Our customers move loads on steel skids between two parallel lines, and bring skids in by hand trolley.
We want a powered roller conveyor for skids, with a transfer that lifts a skid off it and carries it across to the neighbouring line.

1. Load: 1,500 kg on a stiff skid at least 2,100 mm long. It has two runners 50 mm wide, 1,000 mm between centres, with 45° lead-ins, and is carried 500 mm above the floor. Loads overhang both sides.
2. Line length 16 m. End fittings may stand out by 300 mm.
3. Nothing may roll off the open docking end. A docked trolley releases the stop by pushing up at the right-hand runner with at most 300 N. Its latch, 265 mm left of centre, must be lifted to about 400 mm.
4. Skids set down 12 mm aside must be centred.
5. The neighbouring line lies 4,480 mm to the left, at the same height. It has two crossings 110 mm wide and 1,540 mm apart, centred 4,150 mm from the docking end and open from 320 mm up. Below its frame 190 mm is free.
6. Aisles: nothing further than 1,400 mm outside either line's centre.
7. At least 15 m/min along and 10 m/min across; lifting within 5 s. Twenty skids an hour, 4,000 hours a year, ten years.
8. No drive open to hands from above at the docking end. The hall's fence guards the rest and carries hand-height stop buttons (ISO 13850). Further buttons inside must stay below the loads.
9. Dry hall, floor uneven by 15 mm. One 400 V three-phase feed, 16 A; no compressed air.
10. No delivered unit over 8 m or 1 t.
11. Twenty lines a year, at a works cost of at most €65,000 each.
12. The maker is a general plant builder with machining, sheet, welding, painting and assembly shops, and has foundries, forges, moulders and extruders within reach. Its folding press takes 2.5 m; its mills travel 1 m.

The designer's answer:

## What 1,500 kg asks

The skid weighs 14.7 kN. It is stiff, so I let it stand on two axles in equal shares: 3.7 kN a wheel.

- **Along:** I assume 2 % rolling drag (0.3 kN) and 0.5 m/s² of acceleration (0.75 kN). On a 125 mm wheel that is 1.05 kN × 62.5 mm = 65 N·m.
- **Up:** skid plus a lift frame that I estimate at 540 kg, together 20 kN.
- **Often:** 20 × 4,000 × 10 = 800,000 lifts, so welds are judged by fatigue.

## Choices that shape the line

| Question | Chosen | Weighed against | Why |
|---|---|---|---|
| Driving the rollers | One gear motor a bed, toothed belts from axle to axle | A motor in every driven roller | 5 motors and inverters instead of 26; the cost aim decides |
| Crossing over | Two chains on lifting beams | A shuttle carriage | A carriage needs its own track and has to travel back |
| Lifting | Crank, rods and three torque shafts | Linked screw jacks | A crank's stroke ends by itself, at dead centres where the brake holds no load |
| Chain drive | Loop under the beam, between the lines | Drive at a beam's end | An end drive puts motor and cross shaft beside an aisle |
| Chain support | Rollers on steel ridges | Plates sliding on plastic | Sliding at 0.25 asks 187 N·m; rolling at 0.14 asks 105 |

The line divides into a docking bed of 2,800, a transfer bed of 2,700 and three equal open beds of 3,500, bolted together with fish plates. Side frames are butt-welded from lengths of 2,350 at most, because the press takes 2,500.

## Two wheels on a tube

The skid touches only two tracks, so each roller is a 57 mm tube with two wheels. Only the right wheel has flanges, so track errors cannot jam a runner. They stand 62 apart and taper by 9 a side, which catches a 50 mm runner set down 15 aside.

The left bearing lies 49.5 outside the runner: 3.6 kN × 49.5 mm = 180 N·m, or 31 MPa in the tube's ground seat. The fixed 25 mm shaft sees 3.7 kN × 30 mm, about 75 MPa at its drilled end.

Welded frames scatter in width. Each shaft is therefore ground to 3 short of the space, bolted to the right web and shimmed at the left, so its own length sets the bearings' end play.

Axles stand 600 apart, with 508 past the lifting beams and 500 or 412 across the joints. Slots of ±7 and jack screws tighten the belts.

## Belts under a lid

Each motor gives 68 N·m at 49 rpm through equal pulleys, against the 65 needed. That is close for an assumed drag, but only starting asks it, and there the motor has 100 at peak; steady running asks 18. The belts run inside the right side frame in a sheet trough, and decks, covers or guards form its lid. Deck panels cover the whole docking bed.

The right wheels' windows lie only 8 beside the belts and the 26 mm finger holes 91, where ISO 13857 asks up to 120. So a 1.5 mm sheet hangs from each deck panel between pulleys and right wheels, 127 deep and notched over the tube. A finger then has 130 to go down to its edge, or 121 round a wheel's rim to the notch.

The pawl's window, open for 28 by 44 behind the tip, asks 200. There a sill on the trough's raised floor fills the notch under the first tube, and the pawl's cheeks reach back to 4 from the trough. The shortest way left leads past the end of that floor: 192 to the sheet's edge and 42 up to the belt, together 234.

## Getting two beams through a bed

The beams follow the neighbour's crossings. No belt can pass them, so the transfer bed's outer rollers run free. The widest gap between driven axles is then 920, well within a 2,100 skid.

The notches leave 128 of web, so this bed's frames are 290 deep instead of 200. With the skid on the first two axles past a beam, the near leg takes 4.63 kN, and 4.63 kN × 405 mm over 18,500 mm³ gives 101 MPa at the notch. Its corners are R40 and the splices lie outside it.

A lowered beam clears the notch floor by 32. Its chain stands at 486, under the wheel crowns.

## Lifting 60 mm

Chains rise to 546, which clears the 512.5 guide flanges. Arms of 90 and levers of 144 turn a crank radius of 48 into 60 of lift.

- **Crank torque:** 20 kN × 90 × 48/144 = 600 N·m. The motor gives 680, and 1,020 at peak.
- **Rod:** 20 kN × 90/144 = 12.5 kN.
- **Motor shaft, 55 mm:** 12.5 kN × 77.5 mm = 0.97 kN·m, or 59 MPa.
- **Arm bushes:** 9 kN on 25 × 21.5 when a skid passes over the middle shaft, 17 MPa. PTFE-lined bushes run dry there.
- **Beams, 76.2 × 114.3 × 6.35:** 67 MPa over the 3,140 span, taken as simply supported.

The chain motor gives 190 N·m against 105 at steady speed. Its 31.75 mm journals have a bearing on each side of the sprocket.

## Holding the open end

A sprung pawl lies in the right track. An arriving skid presses its ramp down. A skid running back meets a tip 76 above the pivot but only 58 behind it, so even a 45° lead-in presses the pawl shut. The trolley lifts its front end to release it. A bent tongue lifts the trolley's latch.

## Materials and processes at twenty lines a year

Patterns and dies have few pieces to pay them back, so nearly everything comes from sheet, bar and tube.

| Pieces | Material | Process, and what it asks |
|---|---|---|
| Side frames, legs | S235, 4.76 | Laser, fold; holes cut flat |
| Decks, covers, belt guards | S235, 3.04 | Laser; most have folded edges |
| Belts' troughs and hanging sheets | S235, 1.52 | Laser; troughs folded, sheets welded under the decks |
| Beams, rails, cross tubes | S235 hollow section | Saw, drill, weld |
| Wheels | S355, zinc | Turned from bar |
| Roller tubes; shafts | S235; C45 | Saw, grind seats in one setting; saw, tap, grind |
| Wear strips | C45, blackened | Milled; seven to a beam, 916 long, for the 1 m mill |
| Crank | 42CrMo4 | Turned in one piece with its pin |
| Arm pins | Stainless 420 | Turned, ground for dry bushes |
| Pawl | S355 | Milled from plate |
| Return strips | HDPE | Sawn, drilled |

Motors, bearings, belts, chains, sprockets, inverters, sensors and levelling feet are bought.

## Cables

Power and control run in a tray under the beds, and across to the transfer's panel in a lidded duct. Leads to the lift frame hang in bows that give with the lift. Every inverter has safe torque off, and five stop buttons act on all seven, as do safety mats that can be plugged in at the docking end.

## Building and servicing it

1. Level the transfer base; fit lift motor, crank, shafts and rods.
2. Set down and couple the bed frames, and fit the trays.
3. Lower the complete lift frame into the notches and pin it.
4. Fit the bed drives, then rollers through their belts, working away from each motor.
5. Fit the ends, controls and wiring, then the decks.

Deck panels come off by M5 screws and finger holes. Two M16 threads in the crank's face draw it off its shaft.

## Check against the brief

| Need | Verdict |
|---|---|
| 1,500 kg | Worked bending stresses are 101 MPa or less in S235, and 12.5 kN × 15.5 mm gives 127 in the crank's 25 mm pin, of 42CrMo4; the lift has 12 % torque in hand before friction. Load test needed |
| Carried at 500 | Met: axles at 437.5, plus a wheel's radius of 62.5 |
| 16 m; end fittings | Met: 16,000; they stand out 165 and 90, where 300 is allowed |
| Open end | The pawl blocks the right runner; a skid at full speed to be tested |
| Trolley latch; release | Latch met, tongue's top at 404; release force to be tested |
| Centring 12 mm | Met by shape: the flanges catch 15, and leave a runner 6 aside at most |
| Crossings | Beams met: 7 a side at the widest plates; base top at 184, only 6 under the neighbour's frame, so both must be levelled to one height. Missed by two sensors on the near beam, which reach 142 from its centre and need an opening in the neighbour's cover. Will the buyer allow it? If not, both must move outside the neighbour's frame and sense the runner from there, at a range to be worked out |
| Aisles | Met: 1,203 of 1,400 |
| Speeds | Met: 19.2 and 11.4 m/min against 15 and 10; lift in 3 s against 5 |
| Twenty skids an hour | Met: 50 s along the line, 24 across and 6 for two strokes make 80 of the 180 s each has |
| 800,000 lifts | To be tested; I estimate 1.3 million for the lift motor plate's welds, the first to tire |
| Docking bed covered | Met by shape: but for 1 mm seams, no opening in the deck lies over a belt or pulley. Past the hanging sheets a finger has at least 121 to go to a belt, where ISO 13857 asks up to 120, and 234 from the pawl's window, where it asks 200. The 121 has only 1 in hand, so sheet and weld tolerances must be added up before release; if they use it up, the other notches need a sill like the first |
| Inner stop buttons | Met: tops at 479 or lower, under loads carried at 500 |
| Floor, 15 mm | Met: 21 of upward adjustment at the least |
| 16 A feed | Met by motor ratings: 5 × 1.1 + 2 × 1.8 = 9.1 A; nothing needs compressed air |
| 8 m, 1 t | Length met, 6.9 m; the heaviest unit is estimated at 540 kg, to be weighed |
| €65,000 | Not costed; bought parts, material and shop hours must be summed before release. One drive a bed, equal open beds and stock sections serve it |

Weak spots, of which I accept the middle two:

- The pawl has no buffer. A skid at full speed brings 77 J, so sensors must halt it first. In case one fails, the pawl needs a buffer that takes the 77 J and the push of the drive, which then runs on. It must sit at the pin, for on the tip it would use up the lead of 76 over 58 that keeps the pawl shut; its stroke and the force on pin and cheeks have to be worked out.
- Crank, rods and the chains' end idlers are open and rely on the fence.
- The inner stop buttons sit low, so the fence's buttons remain necessary.
- The decks are covers and have no rating for standing on. Someone will step on them all the same, so they must be worked out and tested for a person's weight, and ribbed where they fall short, which makes them heavier to lift off.

I have yet to draw the pawl's buffer, any ribs for the decks and the sensors' move into the model that follows. I won't release it before the buffer and the decks are proven, the two sensors have their place, and the hanging sheets' tolerances and the works cost are added up.

design.py (build123d, millimetres) builds the pieces and their assembly, and ends with product, the parts list, where each made piece names the folder of its shop programs. Its other words: bodies: what moves as one, the first standing still; joins: how the copies of a body hold; joints: a tree, each at 0 in the pose drawn; stops: copies that meet at the end of a range; loops: pins that close a linkage; couples: gears, screws, belts and cables; springs: their two ends; cables: drawn only; order: each copy with the way it comes from, and how far; show: about six seconds of the product at work; stands: false if it is held, hung or bolted down; mounted: what a wall, door or bench holds; carries: the load of its use; yearly: how many are made in a year; spec: the ratings, loads, sizes and flows of such a product; drives: what moves each axis; tools: tool points with their payload; tolerances: datums, sizes and fits that matter, by piece. Part 1 of 5:

FILE: design.py
"""Skid roller conveyor, 16 m: a covered docking bed, a transfer bed with a lifting chain transfer, and three open beds.

x runs across the line, y along it from the free end. The right-hand (+x) wheels guide the skid.
"""

import functools
import math

from build123d import *
from build123d.topology import SkipClean


# Stock
SKIN, SHEET, WALL, PLATE, LUG, SLAB, PAD = 1.52, 3.04, 4.76, 6.35, 9.53, 12.7, 19.05
THIN_WALL = 3  # of light tubes
BEND_R = {SKIN: 3, SHEET: 3, WALL: 5, PLATE: 8}
CLEAR = {4: 4.5, 5: 5.5, 6: 6.6, 8: 9, 10: 11, 12: 13.5, 14: 16, 16: 17.5, 22: 22.5}
LEAD_IN = 0.6
COARSE = {4: 0.7, 5: 0.8, 6: 1, 8: 1.25, 10: 1.5, 12: 1.75, 14: 2, 16: 2}
HEX = {5: (8, 3.5, 4.7), 6: (10, 4, 5.2), 8: (13, 5.3, 6.8), 10: (16, 6.4, 8.4), 12: (18, 7.5, 10.8), 14: (21, 8.8, 12.8), 16: (24, 10, 14.8), 24: (36, 15, 12)}  # flats, head, nut
LOCK_NUT_H, WASHER = {5: 6.2, 8: 9.2, 16: 19.6}, (30, 17, 3)
BUTTON = {5: (9.5, 2.75, 3), 6: (10.5, 3.3, 4)}  # head across, high, key
FLANGE_HEAD = {10: (22, 15, 9.2), 12: (26, 16, 11.5)}  # flange across, flats, high
RIVET_NUT = {5: (7, 4, 10), 6: (9, 5, 12), 10: (13, 6, 17)}  # across, plain, long

# The line
CARRY_Z, TRACK, PITCH = 500, 1000, 600
DOCK_L, TRANSFER_L, OPEN_L, OPEN_BEDS = 2800, 2700, 3500, 3
TRANSFER_Y = DOCK_L + TRANSFER_L / 2
OPEN_Y = [DOCK_L + TRANSFER_L + OPEN_L * k for k in range(OPEN_BEDS)]
LINE_L = OPEN_Y[-1] + OPEN_L
END_GAP, BRIDGE_PITCH = 170, 412  # bed's end to its axle; axle to axle into the transfer bed
DOCK_AXLES = [DOCK_L - END_GAP - PITCH * k for k in range(4, -1, -1)]
OUTER_AXLE = DOCK_AXLES[-1] + BRIDGE_PITCH
TRANSFER_AXLES = [OUTER_AXLE, TRANSFER_Y - PITCH, TRANSFER_Y, TRANSFER_Y + PITCH, 2 * TRANSFER_Y - OUTER_AXLE]
OPEN_AXLES = [END_GAP + PITCH * k for k in range(6)]
AXLES = DOCK_AXLES + TRANSFER_AXLES + [y + a for y in OPEN_Y for a in OPEN_AXLES]

# Side frames, of Z section
WEB_X, FRAME_TOP, FRAME_H, DEEP_FRAME_H, FLANGE_W = 570, 482, 200, 290, 60
INSIDE_X = WEB_X - WALL
DOCK_LIP, OPEN_LIP, LIP_GAP, LIP_CORNER = 30, 65, 100, 15
LIP_HOLE_X, LIP_HOLE_Y = 48, 20  # from the web, and from a coupling's bolts
NOSE_L, HALF_L = 450, OPEN_L / 2  # sections are butt-welded, for the brake is 2500 long
NOTCH_W, NOTCH_Z = 110, 320  # more than a finger's 25 stays free under a lowered beam
NOTCH_R, TRANSFER_END_L = 40, 450  # the notches' corners are well rounded, and the transfer bed's welds lie beside them, in the full web
TRANSFER_SPLICES = [DOCK_L + TRANSFER_END_L, OPEN_Y[0] - TRANSFER_END_L]
TENSION = 14  # travel of an axle in its slot
JACK_W, JACK_H, JACK_GAP, JACK_L = 19, 25, 12.5, 40  # the lugs and screws that tighten belts and chains
FISH_W, FISH_H, FISH_Y, FISH_Z = 100, 150, 25, (316, 424)
SCREW_X = 589
SPARE_BOLTS, SIDE_STUD, SIDE_STUD_L, SIDE_STUD_OUT = [(1066, 330), (1183, 330)], (1015, 425), 140, 122  # on the dock bed's left web
CLIP_Y, CLIP_W = 340, 40

# Supports
LEG_W, LEG_X, SOLE_Z, STUD_X, STUD_H = 120, WEB_X - FLANGE_W, 65, 542, 125
MEMBER, MEMBER_TOP = 50.8, FRAME_TOP - DEEP_FRAME_H
BASE_SPAN, BASE_W = 980, 150
DOCK_LEGS = [DOCK_AXLES[2] + BASE_SPAN * k for k in (-1, 0, 1)]
OPEN_LEGS = [280, OPEN_AXLES[2], OPEN_AXLES[2] + BASE_SPAN, OPEN_L - 280]
TALL_LEGS = DOCK_LEGS + [y + a for y in OPEN_Y for a in OPEN_LEGS]
SHORT_LEGS = [TRANSFER_Y - 1160, TRANSFER_Y + 1160]
SUPPORTS = TALL_LEGS + SHORT_LEGS
SOLE_CORNER, TIE_X, ANCHOR_OUT = 6, WEB_X - 10, 110
TIES = [TRANSFER_AXLES[1], TRANSFER_AXLES[1] + BASE_SPAN]

# Rollers
WHEEL_D, WHEEL_W, WHEEL_EDGE, HUB_D, HUB_X = 125, 65, 2, 80, 557
GUIDE_D, GUIDE_W, GUIDE_EDGE, TREAD_W, GUIDE_TAPER = 150, 86, 1, 62, 9  # the flanges centre a runner of 50 that is set down 15 aside
AXLE_Z = CARRY_Z - WHEEL_D / 2
TUBE_D, TUBE_X, CORE_D = 57.15, 522, 46
SOCKET_D, PULLEY_BORE, TUBE_GRIP, PULLEY_GRIP = 56.5, 56.8, 0.05, 0.07  # wheels and pulley are pressed on the tube's ground seats
BEARING_BORE, BEARING_D, BEARING_W, BEARING_GRIP = 25, 52, 15, 0.015  # 6205 C3; its turning outer ring sits in an M7 seat
BEARING_X = {-1: HUB_X, 1: (TRACK + GUIDE_W) / 2}
BALL_ROW, BEARING_BALL = 39, 7.9
SHAFT_D, SEAT_L, SEAT_PLAY, SHAFT_THREAD, SPACER_D, END_PLAY = 25.4, 40, 0.014, 26, 31.75, 0.6  # the standing inner rings slide on g6 seats
SHIM_SIZE, AXLE_SHIM = {8: 25, 12: 50}, 3  # a shaft drops in with 3 to spare; a pack of 1 to 5 takes up the welded frame's scatter at the left web
SHAFT_HALF = INSIDE_X - AXLE_SHIM / 2

# Belt drive under the decks, HTD 8M
PULLEY_TEETH, PULLEY_D, PULLEY_FLANGE_D, PULLEY_X, PULLEY_L = 30, 75, 82, 376, 74
BELT_W, BELT_BACK, TRACK_X = 30, 2.5, (395, 431)
MOTOR_SPAN, MOTOR_FOOT, OUTPUT_D, MOTOR_X, MOTOR_SLOT = 320, 100, 30, 356, 8
MOTOR_Z = AXLE_Z - math.sqrt(MOTOR_SPAN**2 - (PITCH / 2) ** 2)
MOTOR_AFTER = [2, 6, 12, 18, 24]  # the axle before each motor
MOTOR_Y = [AXLES[k] + PITCH / 2 for k in MOTOR_AFTER]
BED_AXLES = [range(0, 5), range(6, 9), range(10, 16), range(16, 22), range(22, 28)]  # counted from 0
DRIVEN = [k for axles in BED_AXLES for k in axles]  # no belt can cross a chain beam, so the transfer bed's outer rollers run free
BEVEL_W, BEVEL_X = 126, -67  # width and middle of a bevel gearbox, from its shaft's shoulder
MOTOR_BOLTS = [(x, y) for x in (-40, 40) for y in (-45, 75)]
FRAME_71, FRAME_80, GLAND_REACH = 139, 156, 70  # motors across; their glands, from the skin

# Decks
DECK_Z, DECK_W, COVER_W, SEAM, FOLD_H = FRAME_TOP + SHEET, 1200, 1210, 1, 30
DECK_SEAMS = [0, *(y + PITCH / 2 for y in DOCK_AXLES[:-1]), DOCK_L]
DECK_SCREW, COVER_SCREW, COVER_HOLE, FINGER_X, FINGER_D = 60, 30, 6.6, 550, 26
SHORT_FOLD, LONG_FOLD = (-520, 335), (-555, 555)  # the short one clears the bearer
WINDOW_L, GUIDE_WINDOW_L = 103, 136
GUARD_X, GUARD_SCREWS = 341, (60, 470, 1070, 1690)
RIB_H, RIB_Y = 40, [TRANSFER_Y + k * PITCH / 2 for k in (-1, 1)]  # under the middle cover
END_RIB_X, END_RIB_TOE, END_RIBS = 561, 20, (44, 423)  # under each end cover, from frame to frame: by the seam, and behind the chain sensors' window

# The trough under each bed's belts, which shuts them in; its inner wall carries decks and guards
CASE_X, CASE_LIP, CASE_OUT, CASE_RIM, CASE_GAP = 367, 26, 503, 280, 2
CASE_L, CASE_NUT_X, CASE_NUTS, CASE_END = 1600, 352, (150, 600, 1200), 2  # along the line, from the motor
TUBE_NOTCH, PULLEY_PORT = 65, 92
BEARER_SPANS = [(290, 2730), (3455, 4845)]
CASE_NOSE_Y, CASE_NOSE_Z, PAWL_NOTCH_Z = 138, 350, 450  # the dock bed's trough is shallow under its first roller
GROMMET_D, GROMMET_Z = 20, 300
SCREEN_X, SCREEN_Z, SCREEN_NOTCH, SCREEN_GAP = 452.4, 355, 76, 3  # sheets that hang from the dock bed's decks, between pulleys and guide wheels

# Sensors
PAD_SENSOR, PAD_SENSOR_Y, PAD_BOLT_Y, PAD_BOLT_Z = 80, 365, 25, 412
CUBE, UNIT_FOOT, CUBE_SCREWS = 40, 7, ((-13, -26), (13, 26))
SENSING_GAP = 11  # from a cube sensor to what it senses
PAD_Z, CUBE_Z = DECK_Z - CUBE, CARRY_Z - SENSING_GAP - CUBE
SLOT_SENSOR, WHEEL_SENSOR, OPEN_SENSOR = 100, 350, 2900  # from the end of the bed
GAP_SENSOR_Z = 330  # it looks up through the front cover's slot
CHAIN_SENSOR_OUT, SLOW_X, HALT_X, LEAD_ASIDE = 105, 420, 525, 40  # beside a beam; they rise with it
SHELF_DROP, SHELF_W, PAD_SHELF_W, BEAM_SHELF_W = 50, 72, 90, 50
PAD_SCREWS = ((-25, -25), (25, 25))

# Free end
END_Y, END_TUBE, DOCK_TUBE, DOCK_BEAM_Y, DOCK_BEAM_X = 12, 63.5, 76.2, 8, 200
END_X, END_Z = INSIDE_X - SLAB, FRAME_TOP - END_TUBE
END_BOLTS = {-1: [(40, 445), (40, 395)]}
END_BOLTS[1] = END_BOLTS[-1] + [(108, z) for z in (395, 355, 315)]
DOCK_CHEEK_Y, DOCK_CHEEK_Z, END_PLATE_Y, END_PLATE_Z = 150, 280, 128, (295, 478)
TONGUE_X, TONGUE_W, TONGUE_Z, TONGUE_KNEE, TONGUE_DROP, TONGUE_TOP = -265, 100, 398, -84, 76, 474
PAWL_W, PAWL_ROOM, PAWL_Y, PAWL_Z, PAWL_SWING, PAWL_PIN_HEAD = 38.1, 40, 68, 444, 23.5, 30
PAWL_TIP, PAWL_LAND, PAWL_RAMP = (126, 520), 4, (52, 475)  # to stand over a runner's lead-in
PAWL_NOSE, PAWL_HEEL, PAWL_BELLY, PAWL_CHIN = [(8, 456), (-6, 444), (-6, 420), (4, 410)], (14, 40), [(PAWL_Y, 421), (84, 428)], (93, 446)
PAWL_CHEEK_Y, PAWL_CHEEK_Z = 134, (362, 378)  # back to the trough, so that no finger gets round its front
SPRING_Y, SPRING_Z, SPRING_TOP, SPRING_SEAT, SPRING_POCKET, PEG_D, PEG_H = 106, 392, 451, 36, 24, 11.112, 41
SPRING_D, SPRING_WIRE, SPRING_COILS, SPRING_FREE = 16, 2, 12, 70
STOP_Y, STOP_Z, STOP_TUBE, STOP_LAP, STOP_CHEEK_Z = 8, 528, 76.2, 60, (295, 440, 470, 575)

# Chain transfer: base
NEXT_LINE_X = -4480
BEAM_Y = [TRANSFER_Y - 770, TRANSFER_Y + 770]
RAIL_Y = [TRANSFER_Y - 670, TRANSFER_Y + 670]
RAIL_W, RAIL_H, RAIL_L, RAIL_X = 50.8, 114.3, 3440, 1200
SLEEPER_W, SLEEPER_H, SLEEPER_TOP, SLEEPER_Y, SLEEPER_L = 76.2, 50.8, 70, 3220, 1740
FOOT_LUG, FOOT_ASIDE, BEARING_PAD = (126, 62), 70, (220, 76)  # the base is levelled on feet beside its sleepers
RAIL_TOP = SLEEPER_TOP + RAIL_H
PILLOW_H, PILLOW_BASE, PILLOW_BOLTS, PILLOW_RING, PILLOW_SCREW = 57.2, 21, 159, (-19, 32.6), 26  # UCP210

# Chain transfer: lift. Its pins
CROSS_X, CROSS_AHEAD, LIFT_Z = [870, -2060, -5200], 150, RAIL_TOP + PAD + PILLOW_H
LIFT_X = [x - CROSS_AHEAD for x in CROSS_X]
ARM_L, LEVER_L, CRANK_R, PIN_D, PIN_PLAY = 90, 144, 48, 25, 0.05  # a lift of 60
SWING = math.asin(CRANK_R / LEVER_L)
ARM_PIN = [(x + ARM_L * math.cos(SWING), LIFT_Z - ARM_L * math.sin(SWING)) for x in LIFT_X]
LEVER_PIN = [(x - CRANK_R, LIFT_Z - LEVER_L * math.cos(SWING)) for x in LIFT_X]
TORQUE_D, TORQUE_HALF, DISC_D, DISC_BOLT_R, STUB_D = 101.6, 592, 152.4, 62, 50
LEVER_HUB_D, STUB_PLAY, PILOT_PLAY = 132, 0.02, 0.06
ARM_Y, ARM_EYE_D, ARM_PIN_PLAY = 558, 60, 0.03
BUSH_D, BUSH_L, BUSH_FLANGE_D, BUSH_FLANGE = 28, 21.5, 35, 1.5  # ISO 3547, lined with PTFE: H7 seat, f7 pin
ARM_ROOM = PAD + 2 * BUSH_FLANGE + 3  # between two lugs
PIN_FLAT, PIN_FLOAT, PIN_KEEPER, PIN_BOLT, LUG_KEEPER_TURN = 9, 0.5, (22, 62), 18, 45  # a keeper plate lies against a flat on each pin's head
PIN_BOLTS = [(PIN_FLAT + PIN_KEEPER[0] / 2, k * PIN_BOLT) for k in (-1, 1)]
ROD_Y, ROD_D, ROD_WALL, BALL_D, BALL_W, FORK_W = (3655, 3850), 48.3, 3.7, 42.86, 31, 31.6  # behind the near rail
PLUG_FACE, PLUG_COLLAR, PLUG_L, PLUG_BEVEL = 66, 10, 40, 3  # the bevel takes the weld to the pipe
CRANK_ROD_L, CRANK_Z, CRANK_D, CRANK_W, CRANK_BORE, CRANK_GAP = 2280, 115, 144, 50, 55, 12  # a finger's 25 stays free between the crank rod and the bed
CRANK_GRIP, CRANK_PIN_PLAY, CRANK_CONE = 0.04, 0.02, 30
CRANK_RECESS = (14, 22)  # diameter and depth, over the set screw
PULLER_R, PULLER_THREAD = 50, (16, 24)  # two threads in the crank's face draw it off its shaft
CRANK_TILT = math.asin((LEVER_PIN[0][1] - CRANK_Z) / (CRANK_ROD_L - CRANK_R))
CRANK_X = LEVER_PIN[0][0] - (CRANK_ROD_L - CRANK_R) * math.cos(CRANK_TILT)
CRANK_PIN = (CRANK_X - CRANK_R * math.cos(CRANK_TILT), CRANK_Z - CRANK_R * math.sin(CRANK_TILT))
LIFT_SWING = 39  # between the crank's dead centres
CRANK_Y = ROD_Y[1] + BALL_W / 2 + CRANK_GAP
LIFT_PLATE_Y, LIFT_BOLT, MOTOR_BAY = CRANK_Y + CRANK_W + 3, 70, 170
LIFT_GEAR_HALF, LIFT_GEAR_L, LIFT_GEAR_RISE = 100, 165, 160  # the gearbox, and its motor over the output
MOTOR_PLATE_TOP, MOTOR_PLATE_TAIL, MOTOR_SPIGOT, MOTOR_PLATE_Z = (110, 215), 25, 110, 20
SADDLE_GAP = 1  # on each side of a sleeper, in the motor plate's slots
STAY_H, STAY_LAP = 31.75, 10  # a flat from the motor plate's front edge to the far rail; it stands out past both for its welds
SLEEPER_X = [700, CRANK_X - MOTOR_BAY, CRANK_X - 3 * MOTOR_BAY, -2780, -5330]  # the motor's two lie behind the crank, so that its rod comes down on neither
KEYS = {OUTPUT_D: (8, 7, 4, 56), 31.75: (6.35, 6.35, 3.6, 45), CRANK_BORE: (16, 10, 6, 40)}  # shaft: wide, high, sunk, long
KEY_ROOM = 0.3

# Chain transfer: lift frame
BEAM_W, BEAM_H, BEAM_TOP, BEAM_END, END_BEAM_L, DRIVE_GAP = 76.2, 114.3, 466, 968, 2078, 450  # walls of 6.35, for the fatigue of the welds
BEAM_Z, FAR_END = BEAM_TOP - BEAM_H, NEXT_LINE_X - BEAM_END
DRIVE_X = FAR_END + END_BEAM_L + DRIVE_GAP / 2
MID_BEAM_L = BEAM_END - FAR_END - 2 * END_BEAM_L - DRIVE_GAP
CROSS_TUBE, CROSS_L = 76.2, 1750
CROSS_Z = BEAM_Z - SLAB - CROSS_TUBE / 2
BRACKET_W, BRACKET_D, BRACKET_BOLT = 150, 60, (48, 36)
CHAIN_PITCH, CHAIN_W, CHAIN_H, STRAND, SPROCKET_TEETH, TOOTH_W = 15.875, 52.8, 14.7, 16.59, 20, 9  # 10B-3
CHAIN_R = CHAIN_PITCH / 2 / math.sin(math.pi / SPROCKET_TEETH)
CHAIN_ROLLER, STRIP_W, STRIP_T, RIDGE_W, RIDGE_H = 10.16, 41.275, 7.938, 8.5, 3.5  # the chain runs on its rollers, on grooved steel flats
CHAIN_TOP = BEAM_TOP + STRIP_T + (CHAIN_ROLLER + CHAIN_H) / 2
IDLER_Z, IDLER_OUT = CHAIN_TOP - CHAIN_H / 2 - CHAIN_R, 60
IDLERS = [(BEAM_END + IDLER_OUT, IDLER_Z), (FAR_END - IDLER_OUT, IDLER_Z), *((DRIVE_X + k * 2 * CHAIN_R, IDLER_Z - 2 * CHAIN_R) for k in (-1, 1))]
DRIVE_Z, DRIVE_D, DRIVE_THREAD, FLANGE_BOLT, FLANGE_T, FLANGE_SCREW = 240, 31.75, 22, 65, 16, 39
BEVEL_OFF, HOLLOW_L, RUBBER_D, RUBBER_L = 50, 122, 36, 30
BOSS_D, BOSS_L, BOSS_AT, BOSS_THREAD, GUSSET_TOP = 38.1, BEVEL_OFF - BEVEL_X - RUBBER_L / 2, (215, 62), 24, 440
BEVEL_Y = BEAM_Y[0] - BEAM_W / 2 - SLAB - BEVEL_OFF
DRIVE_Y = (BEVEL_Y - HOLLOW_L, BEAM_Y[1] + BEAM_W / 2 + SLAB + BEVEL_OFF)
DRIVE_KEYS = [BEVEL_Y - 45, *BEAM_Y]
SLEEVE_D, SLEEVE_L, SLEEVE_SLIT, SLEEVE_SEAT, SLEEVE_SCREWS = 52.4, 82.6, 2, 7, [(20.5, z) for z in (-31, -10, 10, 31)]  # clamp couplings
SHAFT_JOINTS = [BEAM_Y[0] + BEAM_W / 2 + SLAB + BEVEL_OFF + SLEEVE_L / 2, BEAM_Y[1] - BEAM_W / 2 - SLAB - BEVEL_OFF - SLEEVE_L / 2]
KEEPER_D, KEEPERS = 15.875, [(-48, -48), (48, -48)]  # they keep a slack chain on the drive sprocket
IDLER_SHIM, IDLER_SHIM_D, KEEPER_SHIM = 1, (32, 16.5), 2  # made up to suit, on each side of an idler and at one end of a keeper
STRIPS, STRIP_GAP, STRIP_SCREWS = 7, 1, (-400, 0, 400)  # to a beam, for the mill travels 1000
STRIP_L, STRIP_RECESS, STRIP_SINK = (BEAM_END - FAR_END) / STRIPS, 10.5, 4.5
RETURN_L, RETURN_W, RETURN_T, RETURN_RAMP, RETURN_SCREWS, RETURN_PILOT = 1790, 50.8, 11.112, 60, (720, 780), 3.6  # inside the beams
STRIP_X = [BEAM_END - STRIP_L * (k + 0.5) for k in range(STRIPS)]
RUNNER_STOP_X, RUNNER_STOP_Z, RUNNER_STOP_W, RUNNER_STOP_H = 645, 470, 120, 80
RUNNER_NOSE_X, RUNNER_NOSE_Z = 533, (455, CARRY_Z - 3)
LUG_R, LUG_LAP, LUG_TOE = 28, 66, 20
CHEEK_SPAN, CHEEK_EDGES, CHEEK_SLOT, IDLER_HOLE = (-80, 60), (-70, 64), 24, 16.5
CHEEK_HOLE_D, CHEEK_HOLE = 10, (-34, 22)
TENSION_BLOCK = 40
DRIVE_LAP, DRIVE_FOOT, DRIVE_SLOT, BRACKET_H = 100, (105, -65), 46, 58
PAN_W, PAN_GAP, PAN_TAB, PAN_SCREW, PAN_THREAD = BEAM_W + 2 * SLAB + 4, 5, (60, 18), 170, 10  # the guard under a chain's drive, its tabs and screws
LIFT_SENSOR_X, LIFT_SENSOR_Z, POST_W, POST_Z, POST_SLOT = CROSS_X[1] + CROSS_TUBE / 2 + SENSING_GAP + CUBE, (265, 395), 70, (100, 445), 20

# Electrics
TRAY_X, TRAY_Y, TRAY_L, TRAY_W, TRAY_H, TRAY_T, TRAYS, SLOT_PITCH = -295, 135, 3000, 150, 35, 1.2, 5, 50
DUCT_X, DUCT_Y, DUCT_W, DUCT_H, DUCT_INLET = (-1570, 770), 3305, 150, 75, -120
CONTROL_SPAN, CONTROL_H, CONTROL_DROP, SPARE_EARTH = (-185, 200), 282, 160, (165, -27)
DUCT_SLOT, LID_H, LID_GAP, TRIM_L = (30, 7), 16, 130, 138
STAND_OFF, CONTROL_Z, INVERTER_AT, MODULE_AT = 65, 350, -100, 80
INVERTER_SCREWS = [(x, y) for x in (-58, 58) for y in (-111, 111)]
MODULE_SCREWS = [(0, -102), (0, 102)]
BOX_SCREWS = [(x, y) for x in (-109, 109) for y in (-109, 109)]
GLANDS, GLAND_OUT, GLAND_END = (-37.5, -12.5, 12.5, 37.5), 85, -125
SIDE_GLANDS = {-1: -45, 1: 0}  # an inverter's two spare ones
BOX_GLANDS = [(-87.5 + 25 * k, GLAND_OUT) for k in range(8)] + [(-75 + 25 * k, 45) for k in range(7)]
SOCKETS, PLUG_TOP = [(x, y) for y in (-75, -45, -15, 15, 45, 75) for x in (-14, 14)], 61
PANEL_X, PANEL_Z, PANEL_EDGES, PANEL_LIP, POST_FOOT, POST_H = (-2875, -1490), 215, (-145, 130), 40, 20, 310
PANEL_Y, PANEL_POSTS = SLEEPER_Y - MEMBER - WALL, [-1520, SLEEPER_X[3]]
PANEL_INVERTERS, PANEL_MODULES, PANEL_BOX, PANEL_SCREW_Z = (-2180, -1960, -2400), (-1670, -1790), -2620, (-90, 0, 90)
MAT_PLUG = (650, 260)
# Emergency stops for those who work inside the fence. All stay under the skids, which overhang the beds
BUTTON_D, BUTTON_Z, BUTTON_LEAD, DOCK_BUTTON, OPEN_BUTTON, PANEL_BUTTON = 22, 380, 55, 1130, 1070, (-2843, 115)
BUTTON_SHELF_Z, BUTTON_SHELF_W, BUTTON_OUT, BUTTON_SCREWS = 445, 60, 102, [(-18, -24), (18, -24)]
EARTH, LUG_TAIL = (TRAY_X, TRAY_Y + SLOT_PITCH / 2, MEMBER_TOP + TRAY_T), 18
BED_EARTH, PANEL_EARTH, POST_EARTH, CROSS_EARTH = (0, 600), (-2825, -40), (0, 150), 405

X, Y, Z = Vector(1, 0, 0), Vector(0, 1, 0), Vector(0, 0, 1)
SIDES = (-1, 1)
ON_FLOOR = (Align.CENTER, Align.CENTER, Align.MIN)


# Features


def block(x, y, z, mode=Mode.ADD):
    """A box between two values on each axis."""
    with Locations((sum(x) / 2, sum(y) / 2, sum(z) / 2)):
        Box(abs(x[1] - x[0]), abs(y[1] - y[0]), abs(z[1] - z[0]), mode=mode)


def bosses(starts, way, d, length, mode=Mode.ADD):
    with Locations([Plane(start, z_dir=way) for start in starts]):
        Cylinder(d / 2, length, align=ON_FLOOR, mode=mode)


def holes(starts, way, d, length):
    if starts:
        bosses(starts, way, d, length, Mode.SUBTRACT)


def blind_thread(start, way, d, depth):
    """A tapped hole, with the tap drill's hole and point below it."""
    core, floor = (d - COARSE[d]) / 2, depth + 3 * COARSE[d]
    with Locations(Plane(start, z_dir=way)):
        add(turned([(0, 0), (d / 2, 0), (d / 2, depth), (core, depth), (core, floor), (0, floor + 0.6 * core)]), mode=Mode.SUBTRACT)


def turned(points):
    """A half section of (radius, z) points, revolved about z."""
    with BuildPart() as piece:
        with BuildSketch(Plane.XZ):
            with BuildLine():
                Polyline(points, close=True)
            make_face()
        revolve(axis=Axis.Z)
    return piece.part


def flank(r, z0, z1, edge):
    """A cylinder's line, chamfered at both ends: toward the axis, or with a negative edge away from it."""
    return [(r - edge, z0), (r, z0 + abs(edge)), (r, z1 - abs(edge)), (r - edge, z1)] if edge else [(r, z0), (r, z1)]


def ring(outer, inner, z0, z1, edge=0.0, lead_in=0.0):
    return turned(flank(outer / 2, z0, z1, edge) + flank(inner / 2, z0, z1, -lead_in)[::-1])


def seat(centre, d, length):
    """A reamed or bored hole along z, with a lead-in at each end."""
    with Locations(centre):
        add(turned([(0, 0), *flank(d / 2, 0, length, -LEAD_IN), (0, length)]), mode=Mode.SUBTRACT)


def outline(points, radius=0.0):
    with BuildSketch() as sketch:
        with BuildLine():
            Polyline(points, close=True)
        make_face()
        if radius:
            fillet(sketch.vertices(), radius)
    return sketch.sketch


def bent(points, t):
    """The section of a bent sheet. The points run along one face, with the metal on their left."""
    path = [Vector(*p) for p in points]
    ways = [(b - a).normalized() for a, b in zip(path, path[1:])]
    lefts = [Z.cross(w) for w in ways]
    other = [p + (a + b) * (t / (1 + a.dot(b))) for p, a, b in zip(path, lefts[:1] + lefts, lefts + lefts[-1:])]
    with BuildSketch() as sketch:
        add(outline(path + other[::-1]))
        for p, q, a, b in zip(path[1:], other[1:], ways, ways[1:]):
            outer, inner = (p, q) if a.cross(b).Z > 0 else (q, p)
            fillet(sketch.vertices().sort_by_distance(inner)[0], BEND_R[t])
            fillet(sketch.vertices().sort_by_distance(outer)[0], BEND_R[t] + t)
    return sketch.sketch


def channel(width, height, t):
    """A U that stands on its back, on y = 0."""
    return bent([(-width / 2, height), (-width / 2, 0), (width / 2, 0), (width / 2, height)], t)


def flat(shape, t, *drilled, seats=()):
    """A plate on z = 0; drilled: (diameter, centres); seats: (diameter, centre)."""
    with BuildPart() as piece:
        extrude(shape, amount=t, dir=Z)
        for d, centres in drilled:
            holes([(x, y, 0) for x, y in centres], Z, d, t)
        for d, centre in seats:
            seat(centre, d, t)
    return piece.part


def oblong(w, h, radius=4, centre=(0, 0)):
    x, y = centre
    return outline([(x - w / 2, y - h / 2), (x + w / 2, y - h / 2), (x + w / 2, y + h / 2), (x - w / 2, y + h / 2)], radius)


def disc(d):
    with BuildSketch() as sketch:
        Circle(d / 2)
    return sketch.sketch


def link(d0, d1, length):
    """Two circles, length apart along x, and their tangents."""
    lean = math.asin((d0 - d1) / 2 / length)
    s, c = math.sin(lean), math.cos(lean)
    a, b = (d0 / 2 * s, d0 / 2 * c), (length + d1 / 2 * s, d1 / 2 * c)
    with BuildSketch() as sketch:
        with BuildLine():
            ThreePointArc(a, (-d0 / 2, 0), (a[0], -a[1]))
            Line((a[0], -a[1]), (b[0], -b[1]))
            ThreePointArc((b[0], -b[1]), (length + d1 / 2, 0), b)
            Line(b, a)
        make_face()
    return sketch.sketch


def box_tube(w, h, wall, length, hole=0, along=(), face=Y):
    """Hollow section along z, with holes in one wall."""
    with BuildPart() as piece:
        with BuildSketch():
            RectangleRounded(w, h, 2 * wall)
            RectangleRounded(w - 2 * wall, h - 2 * wall, wall, mode=Mode.SUBTRACT)
        extrude(amount=length)
        holes([Z * z for z in along], face, hole, max(w, h))
    return piece.part


def key_seat(d, z):
    """A round-ended seat on the +x side of a shaft along z."""
    w, _, sunk, long = KEYS[d]
    with BuildSketch(Plane((d / 2 - sunk, 0, z), Z, X)) as sketch:
        SlotOverall(long, w)
    return sketch.sketch


def key_top(d):
    return d / 2 - KEYS[d][2] + KEYS[d][1]


def keyed_bore(d, z, way=1, grip=0.0):
    """A bore along z with its keyway on the +x side, or on the other."""
    holes([(0, 0, z[0])], Z, d - grip, z[1] - z[0])
    block((0, way * (key_top(d) + KEY_ROOM)), (-KEYS[d][0] / 2, KEYS[d][0] / 2), z, Mode.SUBTRACT)


def round_about(radius, count, start=45):
    return [(radius * math.cos(math.radians(start + 360 * k / count)), radius * math.sin(math.radians(start + 360 * k / count))) for k in range(count)]


# Bed frames


def side_frame(length, axles, couplings, screws, height=FRAME_H, lip=OPEN_LIP, bolts=(), notches=(), tapped=()):
    """A right-hand section: the web's outer face on x = 0, the top on z = 0. A wide lip is cut away at each axle, and its free corners are rounded."""
    with BuildPart() as piece:
        extrude(Plane.XZ * bent([(lip, 0), (-WALL, 0), (-WALL, WALL - height), (-FLANGE_W, WALL - height)], WALL), amount=length, dir=Y)
        for y in axles if lip == OPEN_LIP else ():
            block((-WALL, lip), (y - LIP_GAP / 2, y + LIP_GAP / 2), (-12, 0), Mode.SUBTRACT)
        for y in notches:
            extrude(Plane.YZ * oblong(NOTCH_W, 2 * (FRAME_TOP - NOTCH_Z), NOTCH_R, (y, 0)), amount=lip, both=True, mode=Mode.SUBTRACT)
        if lip == OPEN_LIP:
            welded = [end for end in (0, length) if all(abs(y - end) > FISH_W for y in couplings)]
            fillet([e for e in piece.edges().filter_by(Axis.Z).group_by(Axis.X)[-1] if round(e.center().Y) not in welded], LIP_CORNER)
            holes([(LIP_HOLE_X, y + math.copysign(LIP_HOLE_Y, length / 2 - y), 0) for y in couplings], -Z, CLEAR[8], WALL)
        with BuildSketch(Plane.YZ):
            with Locations([(y, AXLE_Z - FRAME_TOP) for y in axles]):
                SlotCenterToCenter(TENSION, CLEAR[12])
            for y, z, d in [*bolts, *((y, z, 12) for y in couplings for z in FISH_Z)]:
                with Locations((y, z - FRAME_TOP)):
                    Circle(CLEAR[d] / 2)
        extrude(amount=-WALL, mode=Mode.SUBTRACT)
        holes([(SCREW_X - WEB_X, y, 0) for y in screws], -Z, 5, WALL)
        holes([(0, y, z - FRAME_TOP) for y, z in tapped], -X, 5, WALL)
    return piece.part


def left_hand(right):
    with BuildPart() as piece:
        add(right)
        mirror(about=Plane.YZ, mode=Mode.REPLACE)
    return piece.part


DECK_SCREWS = [y for a, b in zip(DECK_SEAMS, DECK_SEAMS[1:]) for y in (a + DECK_SCREW, b - DECK_SCREW)]
END_COVER_L = BEAM_Y[0] - NOTCH_W / 2 - DOCK_L
MID_COVER_L = BEAM_Y[1] - BEAM_Y[0] - NOTCH_W
END_COVER_SCREWS = [COVER_SCREW, END_COVER_L - COVER_SCREW]
MID_COVER_SCREWS = [COVER_SCREW + (MID_COVER_L - 2 * COVER_SCREW) * k / 3 for k in range(4)]


def nose_frame(side):
    bolts = [(y, z, 12) for y, z in END_BOLTS[side]] + [(PAD_SENSOR_Y + k * PAD_BOLT_Y, PAD_BOLT_Z, 8) for k in SIDES]
    return side_frame(NOSE_L, DOCK_AXLES[:1], [], DECK_SCREWS[:1], lip=DOCK_LIP, bolts=bolts)


def make_nose_frame_right():
    return nose_frame(1)


def make_nose_frame_left():
    return left_hand(nose_frame(-1))


def dock_frame(bolts):
    length = DOCK_L - NOSE_L
    return side_frame(length, [y - NOSE_L for y in DOCK_AXLES[1:]], [length - FISH_Y], [y - NOSE_L for y in DECK_SCREWS[1:]], lip=DOCK_LIP, bolts=[(y - NOSE_L, z, d) for y, z, d in bolts])


def make_dock_frame_right():
    return dock_frame([(DOCK_BUTTON, BUTTON_Z, BUTTON_D)])


def make_dock_frame_left():
    return left_hand(dock_frame([(y, z, 8) for y, z in (*SPARE_BOLTS, SIDE_STUD)]))


def make_transfer_end_right():
    return side_frame(TRANSFER_END_L, [OUTER_AXLE - DOCK_L], [FISH_Y], END_COVER_SCREWS[:1], DEEP_FRAME_H)


def make_transfer_end_left():
    return left_hand(make_transfer_end_right())


def make_transfer_frame():
    start, end = TRANSFER_SPLICES
    screws = [DOCK_L + END_COVER_SCREWS[1], *(BEAM_Y[0] + NOTCH_W / 2 + y for y in MID_COVER_SCREWS), OPEN_Y[0] - END_COVER_SCREWS[1]]
    return side_frame(end - start, [y - start for y in TRANSFER_AXLES[1:4]], [], [y - start for y in screws], DEEP_FRAME_H, notches=[y - start for y in BEAM_Y])


HALF_AXLES = [OPEN_AXLES[:3], [y - HALF_L for y in OPEN_AXLES[3:]]]


def make_front_frame_right():
    return side_frame(HALF_L, HALF_AXLES[0], [FISH_Y], GUARD_SCREWS)


def make_front_frame_left():
    return left_hand(side_frame(HALF_L, HALF_AXLES[0], [FISH_Y], [], tapped=[(OPEN_BUTTON + y, BUTTON_SHELF_Z + z) for y, z in BUTTON_SCREWS]))


def make_rear_frame_right():
    return side_frame(HALF_L, HALF_AXLES[1], [HALF_L - FISH_Y], GUARD_SCREWS)


def make_rear_frame_left():
    return left_hand(side_frame(HALF_L, HALF_AXLES[1], [HALF_L - FISH_Y], []))


FISH_MID = sum(FISH_Z) / 2


def make_fish_plate():
    return flat(oblong(FISH_W, FISH_H), SLAB, (12, [(k * FISH_Y, z - FISH_MID) for k in SIDES for z in FISH_Z]))


def leg(frame_height):
    """A channel that opens outward, toward +y."""
    return flat(channel(LEG_W, FLANGE_W, WALL), FRAME_TOP - frame_height - SOLE_Z - PAD)


def make_leg():
    return leg(FRAME_H)


def make_short_leg():
    return leg(DEEP_FRAME_H)


def make_sole_plate():
    return flat(oblong(LEG_W, FLANGE_W, SOLE_CORNER, (0, FLANGE_W / 2)), PAD, (16, [(0, STUD_X - LEG_X)]))


def make_levelling_foot():
    """The stud turns in the plate, which takes the installer's M12 floor anchor clear of leg and frame."""
    with BuildPart() as piece:
        add(flat(oblong(ANCHOR_OUT + 50, 50, 8, (ANCHOR_OUT / 2, 0)), 6, (CLEAR[12], [(ANCHOR_OUT, 0)])))
        add(turned([(0, 6), (14, 6), (14, 12), (8, 18), (8, STUD_H - 1), (7, STUD_H), (0, STUD_H)]))
    return piece.part


def make_cross_member():
    return box_tube(MEMBER, MEMBER, THIN_WALL, 2 * LEG_X, RIVET_NUT[6][0], [LEG_X + TRAY_X])


def make_frame_tie():
    return box_tube(MEMBER, MEMBER, THIN_WALL, 2 * TIE_X, RIVET_NUT[6][0], [TIE_X + TRAY_X])


def make_motor_base():
    """An upturned channel on two cross members."""
    height, start = MOTOR_Z - MOTOR_FOOT - MEMBER_TOP, -PITCH / 2 - MEMBER / 2
    with BuildPart() as piece:
        extrude(Plane((0, start, 0), X, Y) * channel(BASE_W, height, WALL), amount=BASE_SPAN + MEMBER, dir=Y)
        with BuildSketch():
            with Locations(MOTOR_BOLTS):
                SlotCenterToCenter(MOTOR_SLOT, CLEAR[10], rotation=90)
        extrude(amount=-WALL, mode=Mode.SUBTRACT)
        holes([BED_EARTH], -Z, 5, WALL)
    return piece.part


def make_jack_lug():
    """Its screw pushes a roller's shaft along its slot, or a chain's idler, and stays as an abutment."""
    return flat(oblong(JACK_W, JACK_H, 2), SLAB, (8, [(0, 0)]))


CASE_FLOOR = MEMBER_TOP + SKIN
RIMMED_FLOOR, FLAT_FLOOR = [(CASE_OUT, CASE_RIM), (CASE_OUT, CASE_FLOOR)], [(LEG_X - CASE_GAP, CASE_FLOOR)]  # up to a side frame's flange, or across to a deep frame's
PAD_LEAD = PAD_SENSOR / 2 + 12
GROMMET_Y = [PAD_SENSOR_Y + PAD_LEAD + 22, DOCK_BUTTON]


def belt_wall(span, axles, motor, floor, nuts=(), nose=False):
    """Stands on the cross members, with its lip under the deck. The tubes lie in its notches; the motor's pulley goes in through its port."""
    section = bent([*floor, (CASE_X, CASE_FLOOR), (CASE_X, FRAME_TOP), (CASE_X - CASE_LIP, FRAME_TOP)], SKIN)
    with BuildPart() as piece:
        extrude(Plane.XZ.offset(-span[0]) * section, amount=span[1] - span[0], dir=Y)
        if nose:
            block((CASE_X - SKIN, CASE_X), (CASE_NOSE_Y - CASE_END, span[0]), (CASE_NOSE_Z - CASE_END, FRAME_TOP - 7))
        with BuildSketch(Plane.YZ.offset(CASE_X)):
            with Locations([(y, FRAME_TOP) for y in axles]):
                RectangleRounded(TUBE_NOTCH + TENSION, 2 * (FRAME_TOP - AXLE_Z) + TUBE_NOTCH, TUBE_NOTCH / 2)
            with Locations((motor, MOTOR_Z)):
                Circle(PULLEY_PORT / 2)
        extrude(amount=-CASE_LIP, mode=Mode.SUBTRACT)
        holes([(CASE_NUT_X, y, FRAME_TOP) for y in nuts], -Z, RIVET_NUT[5][0], SKIN)
    return piece.part


def make_deck_bearer():
    """The dock bed's trough; the side frame and the deck shut it. The right pad sensor's lead and the stop button's leave through its wall."""
    with BuildPart() as piece:
        add(belt_wall(BEARER_SPANS[0], DOCK_AXLES, MOTOR_Y[0], RIMMED_FLOOR, nose=True))
        holes([(CASE_X, y, GROMMET_Z) for y in GROMMET_Y], -X, GROMMET_D, SKIN)
    return piece.part


def make_cover_bearer():
    """The transfer bed's trough, between the chain beams."""
    return belt_wall(BEARER_SPANS[1], TRANSFER_AXLES[1:4], MOTOR_Y[1], FLAT_FLOOR)


def make_rear_belt_case():
    """A trough from the motor on; the side frame and the guard shut it."""
    return belt_wall((0, CASE_L), [PITCH * (k + 0.5) for k in range(3)], 0, RIMMED_FLOOR, CASE_NUTS)


def make_front_belt_case():
    with BuildPart() as piece:
        add(make_rear_belt_case())
        mirror(about=Plane.XZ, mode=Mode.REPLACE)
    return piece.part


def case_section(floor, frame_height):
    """A trough's inside, which steps over the side frame's flange."""
    out, step, web, top = floor[0][0], FRAME_TOP - frame_height + WALL + 6, INSIDE_X - CASE_GAP, FRAME_TOP - 1
    return outline([(CASE_X, CASE_FLOOR), (out, CASE_FLOOR), (out, step), (web, step), (web, top), (CASE_X, top)], 4)


def make_case_end():
    return flat(case_section(RIMMED_FLOOR, FRAME_H), SKIN)


def make_deep_case_end():
    return flat(case_section(FLAT_FLOOR, DEEP_FRAME_H), SKIN)


def make_case_nose():
    """Shuts the dock bed's trough before and under the first roller. The pawl swings into its notch."""
    back = BEARER_SPANS[0][0] + CASE_END
    with BuildPart() as piece:
        section = bent([(CASE_NOSE_Y, FRAME_TOP), (CASE_NOSE_Y, CASE_NOSE_Z), (back, CASE_NOSE_Z), (back, MEMBER_TOP)], SKIN)
        extrude(Plane.YZ * section, amount=WEB_X, dir=X)
        extrude(Plane.XZ * case_section(RIMMED_FLOOR, FRAME_H), amount=NOSE_L, dir=Y, mode=Mode.INTERSECT)
        extrude(Plane.XZ * oblong(PAWL_W + 8, 2 * (FRAME_TOP - PAWL_NOTCH_Z), 4, (TRACK / 2, FRAME_TOP)), amount=NOSE_L, dir=Y, mode=Mode.SUBTRACT)
    return piece.part


def make_grommet():
    """The wall lies under z = 0."""
    r, bore = GROMMET_D / 2, 2.5
    return turned([(bore, 2), (r + 3, 2), (r + 3, 0), (r, 0), (r, -SKIN), (r + 0.8, -SKIN), (r - 1, -SKIN - 3), (bore, -SKIN - 3)])


def device_holes(centre, pattern, d, z):
    holes([(centre + x, y, z) for x, y in pattern], -Z, d, WALL)


def make_control_bracket():
    """Carries a bed's inverter and I/O module; z points away from the web."""
    with BuildPart() as piece:
        a, b = CONTROL_SPAN
        extrude(Plane((0, -CONTROL_DROP, 0), X, -Y) * bent([(b, 0), (b, STAND_OFF), (a, STAND_OFF), (a, 0)], WALL), amount=CONTROL_H, dir=Y)
        device_holes(INVERTER_AT, INVERTER_SCREWS, 5, STAND_OFF)
        device_holes(MODULE_AT, MODULE_SCREWS, 5, STAND_OFF)
        device_holes(0, [SPARE_EARTH], 5, STAND_OFF)
    return piece.part


def shelf(reach, width):
    """An angle against a wall on x = 0; its top is on z = 0, and reaches toward -x."""
    with BuildPart() as piece:
        extrude(Plane.XZ * bent([(0, -SHELF_DROP), (0, 0), (-reach, 0)], WALL), amount=width / 2, both=True)
    return piece.part


def make_frame_clip():
    """Hangs under the left frame, ahead of the first leg."""
    return shelf(CLIP_W, CLIP_W)


def make_button_shelf():
    """Holds a stop button upright and clear of the frame's lip, where it is seen and struck from above."""
    with BuildPart() as piece:
        add(shelf(BUTTON_OUT + BUTTON_SHELF_W / 2, BUTTON_SHELF_W))
        fillet(piece.edges().filter_by(Axis.Z).group_by(Axis.X)[0], LIP_CORNER)
        holes([-X * BUTTON_OUT], -Z, CLEAR[BUTTON_D], WALL)
        holes([(0, y, z) for y, z in BUTTON_SCREWS], -X, CLEAR[5], WALL)
    return piece.part


def make_sensor_shelf():
    with BuildPart() as piece:
        add(shelf(INSIDE_X - TRACK / 2 + CUBE / 2 + 5, SHELF_W))
        holes([(TRACK / 2 - INSIDE_X + x, y, 0) for x, y in CUBE_SCREWS], -Z, 5, WALL)
    return piece.part


BEAM_SPOT, BEAM_SHELF_OUT = BEAM_W / 2 - CHAIN_SENSOR_OUT, CHAIN_SENSOR_OUT + 37


def make_beam_shelf():
    """Carries a sensor up with the chain, so that it sees the lifted skid."""
    with BuildPart() as piece:
        add(shelf(BEAM_SHELF_OUT - BEAM_W / 2, BEAM_SHELF_W))
        holes([(BEAM_SPOT + y, -x, 0) for x, y in CUBE_SCREWS], -Z, 5, WALL)
    return piece.part


def make_pad_shelf():
    with BuildPart() as piece:
        add(shelf(INSIDE_X - TRACK / 2 + PAD_SENSOR / 2 + 2, PAD_SHELF_W))
        holes([(TRACK / 2 - INSIDE_X + x, y, 0) for x, y in PAD_SCREWS], -Z, CLEAR[5], WALL)
        holes([(0, k * PAD_BOLT_Y, PAD_BOLT_Z - PAD_Z) for k in SIDES], -X, CLEAR[8], WALL)
    return piece.part


# Rollers. A wheel's origin is the middle of its tread, and z points to the web.

HUB_Z, SOCKET_Z = HUB_X - TRACK / 2, TUBE_X - TRACK / 2


def wheel_bore(width, face):
    """From the outer face to the inner one: bearing seat, core, and the socket for the tube."""
    race, core, socket, floor = (BEARING_D - BEARING_GRIP) / 2, CORE_D / 2, SOCKET_D / 2, face - BEARING_W
    return [(race + LEAD_IN, face), (race, face - LEAD_IN), (race, floor), (core, floor), (core, SOCKET_Z), (socket, SOCKET_Z), (socket, 1 - width / 2), (socket + 1, -width / 2)]


def make_plain_wheel():
    hub = [(HUB_D / 2, WHEEL_W / 2), (HUB_D / 2, HUB_Z - 1), (HUB_D / 2 - 1, HUB_Z)]
    return turned([*flank(WHEEL_D / 2, -WHEEL_W / 2, WHEEL_W / 2, WHEEL_EDGE), *hub, *wheel_bore(WHEEL_W, HUB_Z)])


def make_flanged_wheel():
    """It has no hub, which leaves room for the jack screw between it and the web."""
    r, h = GUIDE_D / 2, GUIDE_W / 2
    flange = [(r - GUIDE_EDGE, h), (r, h - GUIDE_EDGE), (r, TREAD_W / 2 + GUIDE_TAPER), (WHEEL_D / 2, TREAD_W / 2)]
    return turned([*((a, -z) for a, z in flange), *flange[::-1], *wheel_bore(GUIDE_W, h)])


WHEEL_SEAT_R, PULLEY_SEAT_R, WHEEL_SEAT_X = (SOCKET_D + TUBE_GRIP) / 2, (PULLEY_BORE + PULLEY_GRIP) / 2, (TRACK - GUIDE_W) / 2 - 2
WHEEL_SEAT = [(WHEEL_SEAT_R, WHEEL_SEAT_X), (WHEEL_SEAT_R, TUBE_X - 1.5), (WHEEL_SEAT_R - 0.15, TUBE_X)]
TUBE_ENDS = [[(r, -z) for r, z in [(TUBE_D / 2, WHEEL_SEAT_X - 1), *WHEEL_SEAT][::-1]],
             [(TUBE_D / 2, PULLEY_X - 0.5), (PULLEY_SEAT_R, PULLEY_X), (PULLEY_SEAT_R, WHEEL_SEAT_X - 1), *WHEEL_SEAT]]


def make_roller_tube():
    bore = TUBE_D / 2 - THIN_WALL
    return turned([(bore, -TUBE_X), *TUBE_ENDS[0], *TUBE_ENDS[1], (bore, TUBE_X)])


SEAT_R = (BEARING_BORE - SEAT_PLAY) / 2
SHAFT_END = [(SHAFT_D / 2, SHAFT_HALF - SEAT_L - 1), (SEAT_R, SHAFT_HALF - SEAT_L), (SEAT_R, SHAFT_HALF - 1.5), (SEAT_R - 0.27, SHAFT_HALF)]


def make_roller_shaft():
    """Bolted against the right web first, and shimmed to the left one. Its ground length alone sets the roller's end play; the seats on the webs are masked."""
    with BuildPart() as piece:
        add(turned([(0, -SHAFT_HALF), *((r, -z) for r, z in SHAFT_END[::-1]), *SHAFT_END, (0, SHAFT_HALF)]))
        for side in SIDES:
            blind_thread(Z * side * SHAFT_HALF, Z * -side, 12, SHAFT_THREAD)
    return piece.part


def shim(d, t):
    """A pack of slotted shims for a bolt of that size, drawn as one."""
    with BuildSketch() as shape:
        add(oblong(SHIM_SIZE[d], SHIM_SIZE[d], 3))
        with Locations((0, -SHIM_SIZE[d] / 2)):
            SlotCenterToCenter(SHIM_SIZE[d], d + 1, rotation=90, mode=Mode.SUBTRACT)
    return flat(shape.sketch, t)


def make_axle_shim():
    return shim(12, AXLE_SHIM)


def spacer(side):
    return ring(SPACER_D, BEARING_BORE + 0.3, 0, INSIDE_X - AXLE_SHIM * (side < 0) - BEARING_X[side] - END_PLAY, 0.5)


def make_spacer():
    return spacer(-1)


def make_drive_spacer():
    """The jack screw bears on it."""
    return spacer(1)

def make_inner_ring():
    """With its row of balls, drawn as a bead."""
    with BuildPart() as piece:
        add(ring(33.6, BEARING_BORE, 0, BEARING_W, lead_in=0.6))
        with Locations(Z * BEARING_W / 2):
            Torus(BALL_ROW / 2, BEARING_BALL / 2)
    return piece.part


def make_outer_ring():
    with BuildPart() as piece:
        add(ring(BEARING_D, 34.2, 0, BEARING_W, 0.6))
        with Locations(Z * BEARING_W / 2):
            Torus(BALL_ROW / 2, BEARING_BALL / 2 + 0.1, mode=Mode.SUBTRACT)
    return piece.part


@functools.cache
def pulley():
    """Two toothed tracks between three flanges."""
    with BuildPart() as piece:
        with BuildSketch():
            Circle(PULLEY_D / 2)
            with PolarLocations(PULLEY_D / 2 - 0.8, PULLEY_TEETH):
                Circle(2.6, mode=Mode.SUBTRACT)
        extrude(amount=PULLEY_L)
        bosses([Z * z for z in (0, PULLEY_L / 2 - 1, PULLEY_L - 2)], Z, PULLEY_FLANGE_D, 2)
    return piece.part


def make_roller_pulley():
    with BuildPart() as piece:
        add(pulley())
        seat((0, 0), PULLEY_BORE, PULLEY_L)
    return piece.part


def make_motor_pulley():
    with BuildPart() as piece:
        add(pulley())
        keyed_bore(OUTPUT_D, (0, PULLEY_L))
    return piece.part


def belt(span):
    """The belt's back, from the origin along x."""
    with BuildPart() as piece:
        with BuildSketch():
            with Locations((span / 2, 0)):
                SlotCenterToCenter(span, PULLEY_D + 2 * BELT_BACK)
                SlotCenterToCenter(span, PULLEY_D, mode=Mode.SUBTRACT)
        extrude(amount=BELT_W / 2, both=True)
    return piece.part


def make_roller_belt():
    return belt(PITCH)


def make_motor_belt():
    return belt(MOTOR_SPAN)


# Gear motors


@functools.cache
def brake_motor(d):
    """Along z from its flange: finned stator, brake under the fan cowl, hand lever toward +y, terminal box toward +x."""
    r = d / 2
    with BuildPart() as piece:
        with BuildSketch(Plane.XY.offset(25)):
            Circle(r - 10)
            with PolarLocations(r - 7, 24):
                Rectangle(12, 4)
        extrude(amount=135)
        add(turned([(0, 0), (r - 8, 0), (r - 8, 25), (0, 25)]))
        add(turned([(0, 160), (r, 160), (r, 285), (r - 15, 300), (r - 25, 300), (r - 25, 297), (0, 297)]))
        extrude(Plane.YZ.offset(r - 25) * oblong(100, 110, 10, (0, 95)), amount=75, dir=X)
        bosses([(r + 50, 0, 95)], X, 24, GLAND_REACH - 50)
        bosses([(0, r - 5, 262)], Y, 10, 45)
    return piece.part


@functools.cache
def bevel_gear_motor(d):
    """The output lies along x with its shoulder on x = 0, the motor along +y."""
    with BuildPart() as piece:
        side = outline([(-70, -MOTOR_FOOT), (110, -MOTOR_FOOT), (110, 55), (40, 65), (-40, 65), (-70, 30)], 8)
        extrude(Plane.YZ.offset(BEVEL_X) * side, amount=BEVEL_W / 2 - 5, both=True)
        bosses([(BEVEL_X - BEVEL_W / 2, 0, 0)], X, 110, BEVEL_W)
        with Locations(Plane((BEVEL_X, 110, -10), -X, Y)):
            add(brake_motor(d))
    return piece.part


def make_bed_gear_motor():
    with BuildPart() as piece:
        add(bevel_gear_motor(FRAME_71))
        holes([(0, 0, 0)], -X, 40.1, 100)
        holes([(BEVEL_X + x, y, -MOTOR_FOOT) for x, y in MOTOR_BOLTS], Z, 10, 24)
    return piece.part


def output_shaft(d, length, inside):
    with BuildPart() as piece:
        add(turned([(0, -inside), (d / 2 + 5, -inside), (d / 2 + 5, 0), (d / 2, 0), (d / 2, length - 1), (d / 2 - 1, length), (0, length)]))
        extrude(key_seat(d, length / 2), amount=d, mode=Mode.SUBTRACT)
        holes([Z * length], -Z, 10, 28)
    return piece.part


BED_SHAFT_L, LIFT_SHAFT_L = PULLEY_L - 1, CRANK_W - 2


def make_bed_motor_shaft():
    return output_shaft(OUTPUT_D, BED_SHAFT_L, 99.9 + PULLEY_X - MOTOR_X)


def make_end_washer():
    return flat(disc(42), WALL, (CLEAR[10], [(0, 0)]))


LIFT_BOLTS = [(x * LIFT_BOLT, z * LIFT_BOLT) for x in SIDES for z in SIDES]


def make_lift_gear_motor():
    """Parallel-shaft unit: its flange on y = 0, the motor along +y above the output."""
    with BuildPart() as piece:
        half = [(LIFT_GEAR_HALF, -LIFT_GEAR_HALF), (LIFT_GEAR_HALF, LIFT_GEAR_RISE + 30), (55, LIFT_GEAR_RISE + 80)]
        extrude(Plane.XZ * outline(half + [(-x, z) for x, z in half[::-1]], 20), amount=LIFT_GEAR_L, dir=Y)
        with Locations(Plane((0, LIFT_GEAR_L, LIFT_GEAR_RISE), -X, Y)):
            add(brake_motor(FRAME_80))
        bosses([(0, 0, 0)], -Y, MOTOR_SPIGOT, 3.5)
        holes([Y * 100], -Y, CRANK_BORE + 10.1, 104)
        holes([(x, 0, z) for x, z in LIFT_BOLTS], Y, 12, 24)
    return piece.part


def make_lift_motor_shaft():
    return output_shaft(CRANK_BORE, LIFT_SHAFT_L, 99.9 + PAD + 3)


def make_chain_gear_motor():
    with BuildPart() as piece:
        add(bevel_gear_motor(FRAME_80))
        lean = math.degrees(math.atan2(BOSS_AT[1], -BOSS_AT[0]))
        extrude(Plane.YZ.offset(BEVEL_X) * link(100, 44, math.hypot(*BOSS_AT)).rotate(Axis.Z, lean), amount=6, both=True)
        eye = [(BEVEL_X - RUBBER_L / 2 + 2, -BOSS_AT[0], BOSS_AT[1])]
        bosses(eye, X, RUBBER_D + 14, RUBBER_L - 4)
        holes(eye, X, RUBBER_D, RUBBER_L - 4)
        holes([(0, 0, 0)], -X, 50.1, 140)
    return piece.part


def make_torque_bush():
    """Rubber between two steel sleeves."""
    with BuildPart() as piece:
        add(ring(RUBBER_D + 0.04, 20, 2, RUBBER_L - 2))
        add(ring(20, 12.2, 0, RUBBER_L))
    return piece.part


def make_hollow_shaft():
    with BuildPart() as piece:
        add(ring(50, CLEAR[10], -HOLLOW_L - 10, 0))
        keyed_bore(DRIVE_D, (-HOLLOW_L, 0))
    return piece.part


def key(d):
    """Lies as in its seat, at z = 0 of a shaft along z."""
    with BuildPart() as piece:
        extrude(key_seat(d, 0), amount=KEYS[d][1])
    return piece.part


def make_pulley_key():
    return key(OUTPUT_D)


def make_crank_key():
    return key(CRANK_BORE)


def make_sprocket_key():
    return key(DRIVE_D)


# Decks. The top is on z = 0 and the front edge on y = 0.


def cover(x, length, axles, screws, folds=(None, None), fingers=False, windows=(), sides=SIDES):
    y0, y1, cut = SEAM / 2, length - SEAM / 2, BEND_R[SHEET] + SHEET + 2
    with BuildPart() as piece:
        with BuildSketch():
            add(oblong(x[1] - x[0], y1 - y0, 3, (sum(x) / 2, length / 2)))
            for y in axles:
                if -1 in sides:
                    add(oblong(WHEEL_W + 8, WINDOW_L, 2, (-TRACK / 2, y)), mode=Mode.SUBTRACT)
                a, b, c, d = GUIDE_W / 2 + 3, TREAD_W / 2 - 2, GUIDE_WINDOW_L / 2, WINDOW_L / 2
                half = [(a, c), (b, c), (b, d), (-b, d), (-b, c), (-a, c)]
                add(outline([(TRACK / 2 + k * u, y + k * v) for k in SIDES for u, v in half], 2), mode=Mode.SUBTRACT)
            for window in windows:
                add(window, mode=Mode.SUBTRACT)
            if fingers:
                with Locations([(k * FINGER_X, y) for k in SIDES for y in (y0, y1)]):
                    Circle(FINGER_D / 2, mode=Mode.SUBTRACT)
        extrude(amount=-SHEET)
        holes([(k * SCREW_X, y, 0) for k in sides for y in screws], -Z, COVER_HOLE, SHEET)
        for span, y, inward in zip(folds, (y0, y1), (1, -1)):
            if span:
                block((span[0] - 4, span[1] + 4), (y, y + inward * cut), (-SHEET, 0), Mode.SUBTRACT)
                section = bent([(y + inward * cut, 0), (y, 0), (y, -FOLD_H)][::inward], SHEET)
                extrude(Plane.YZ.offset(span[0]) * section, amount=span[1] - span[0], dir=X)
    return piece.part
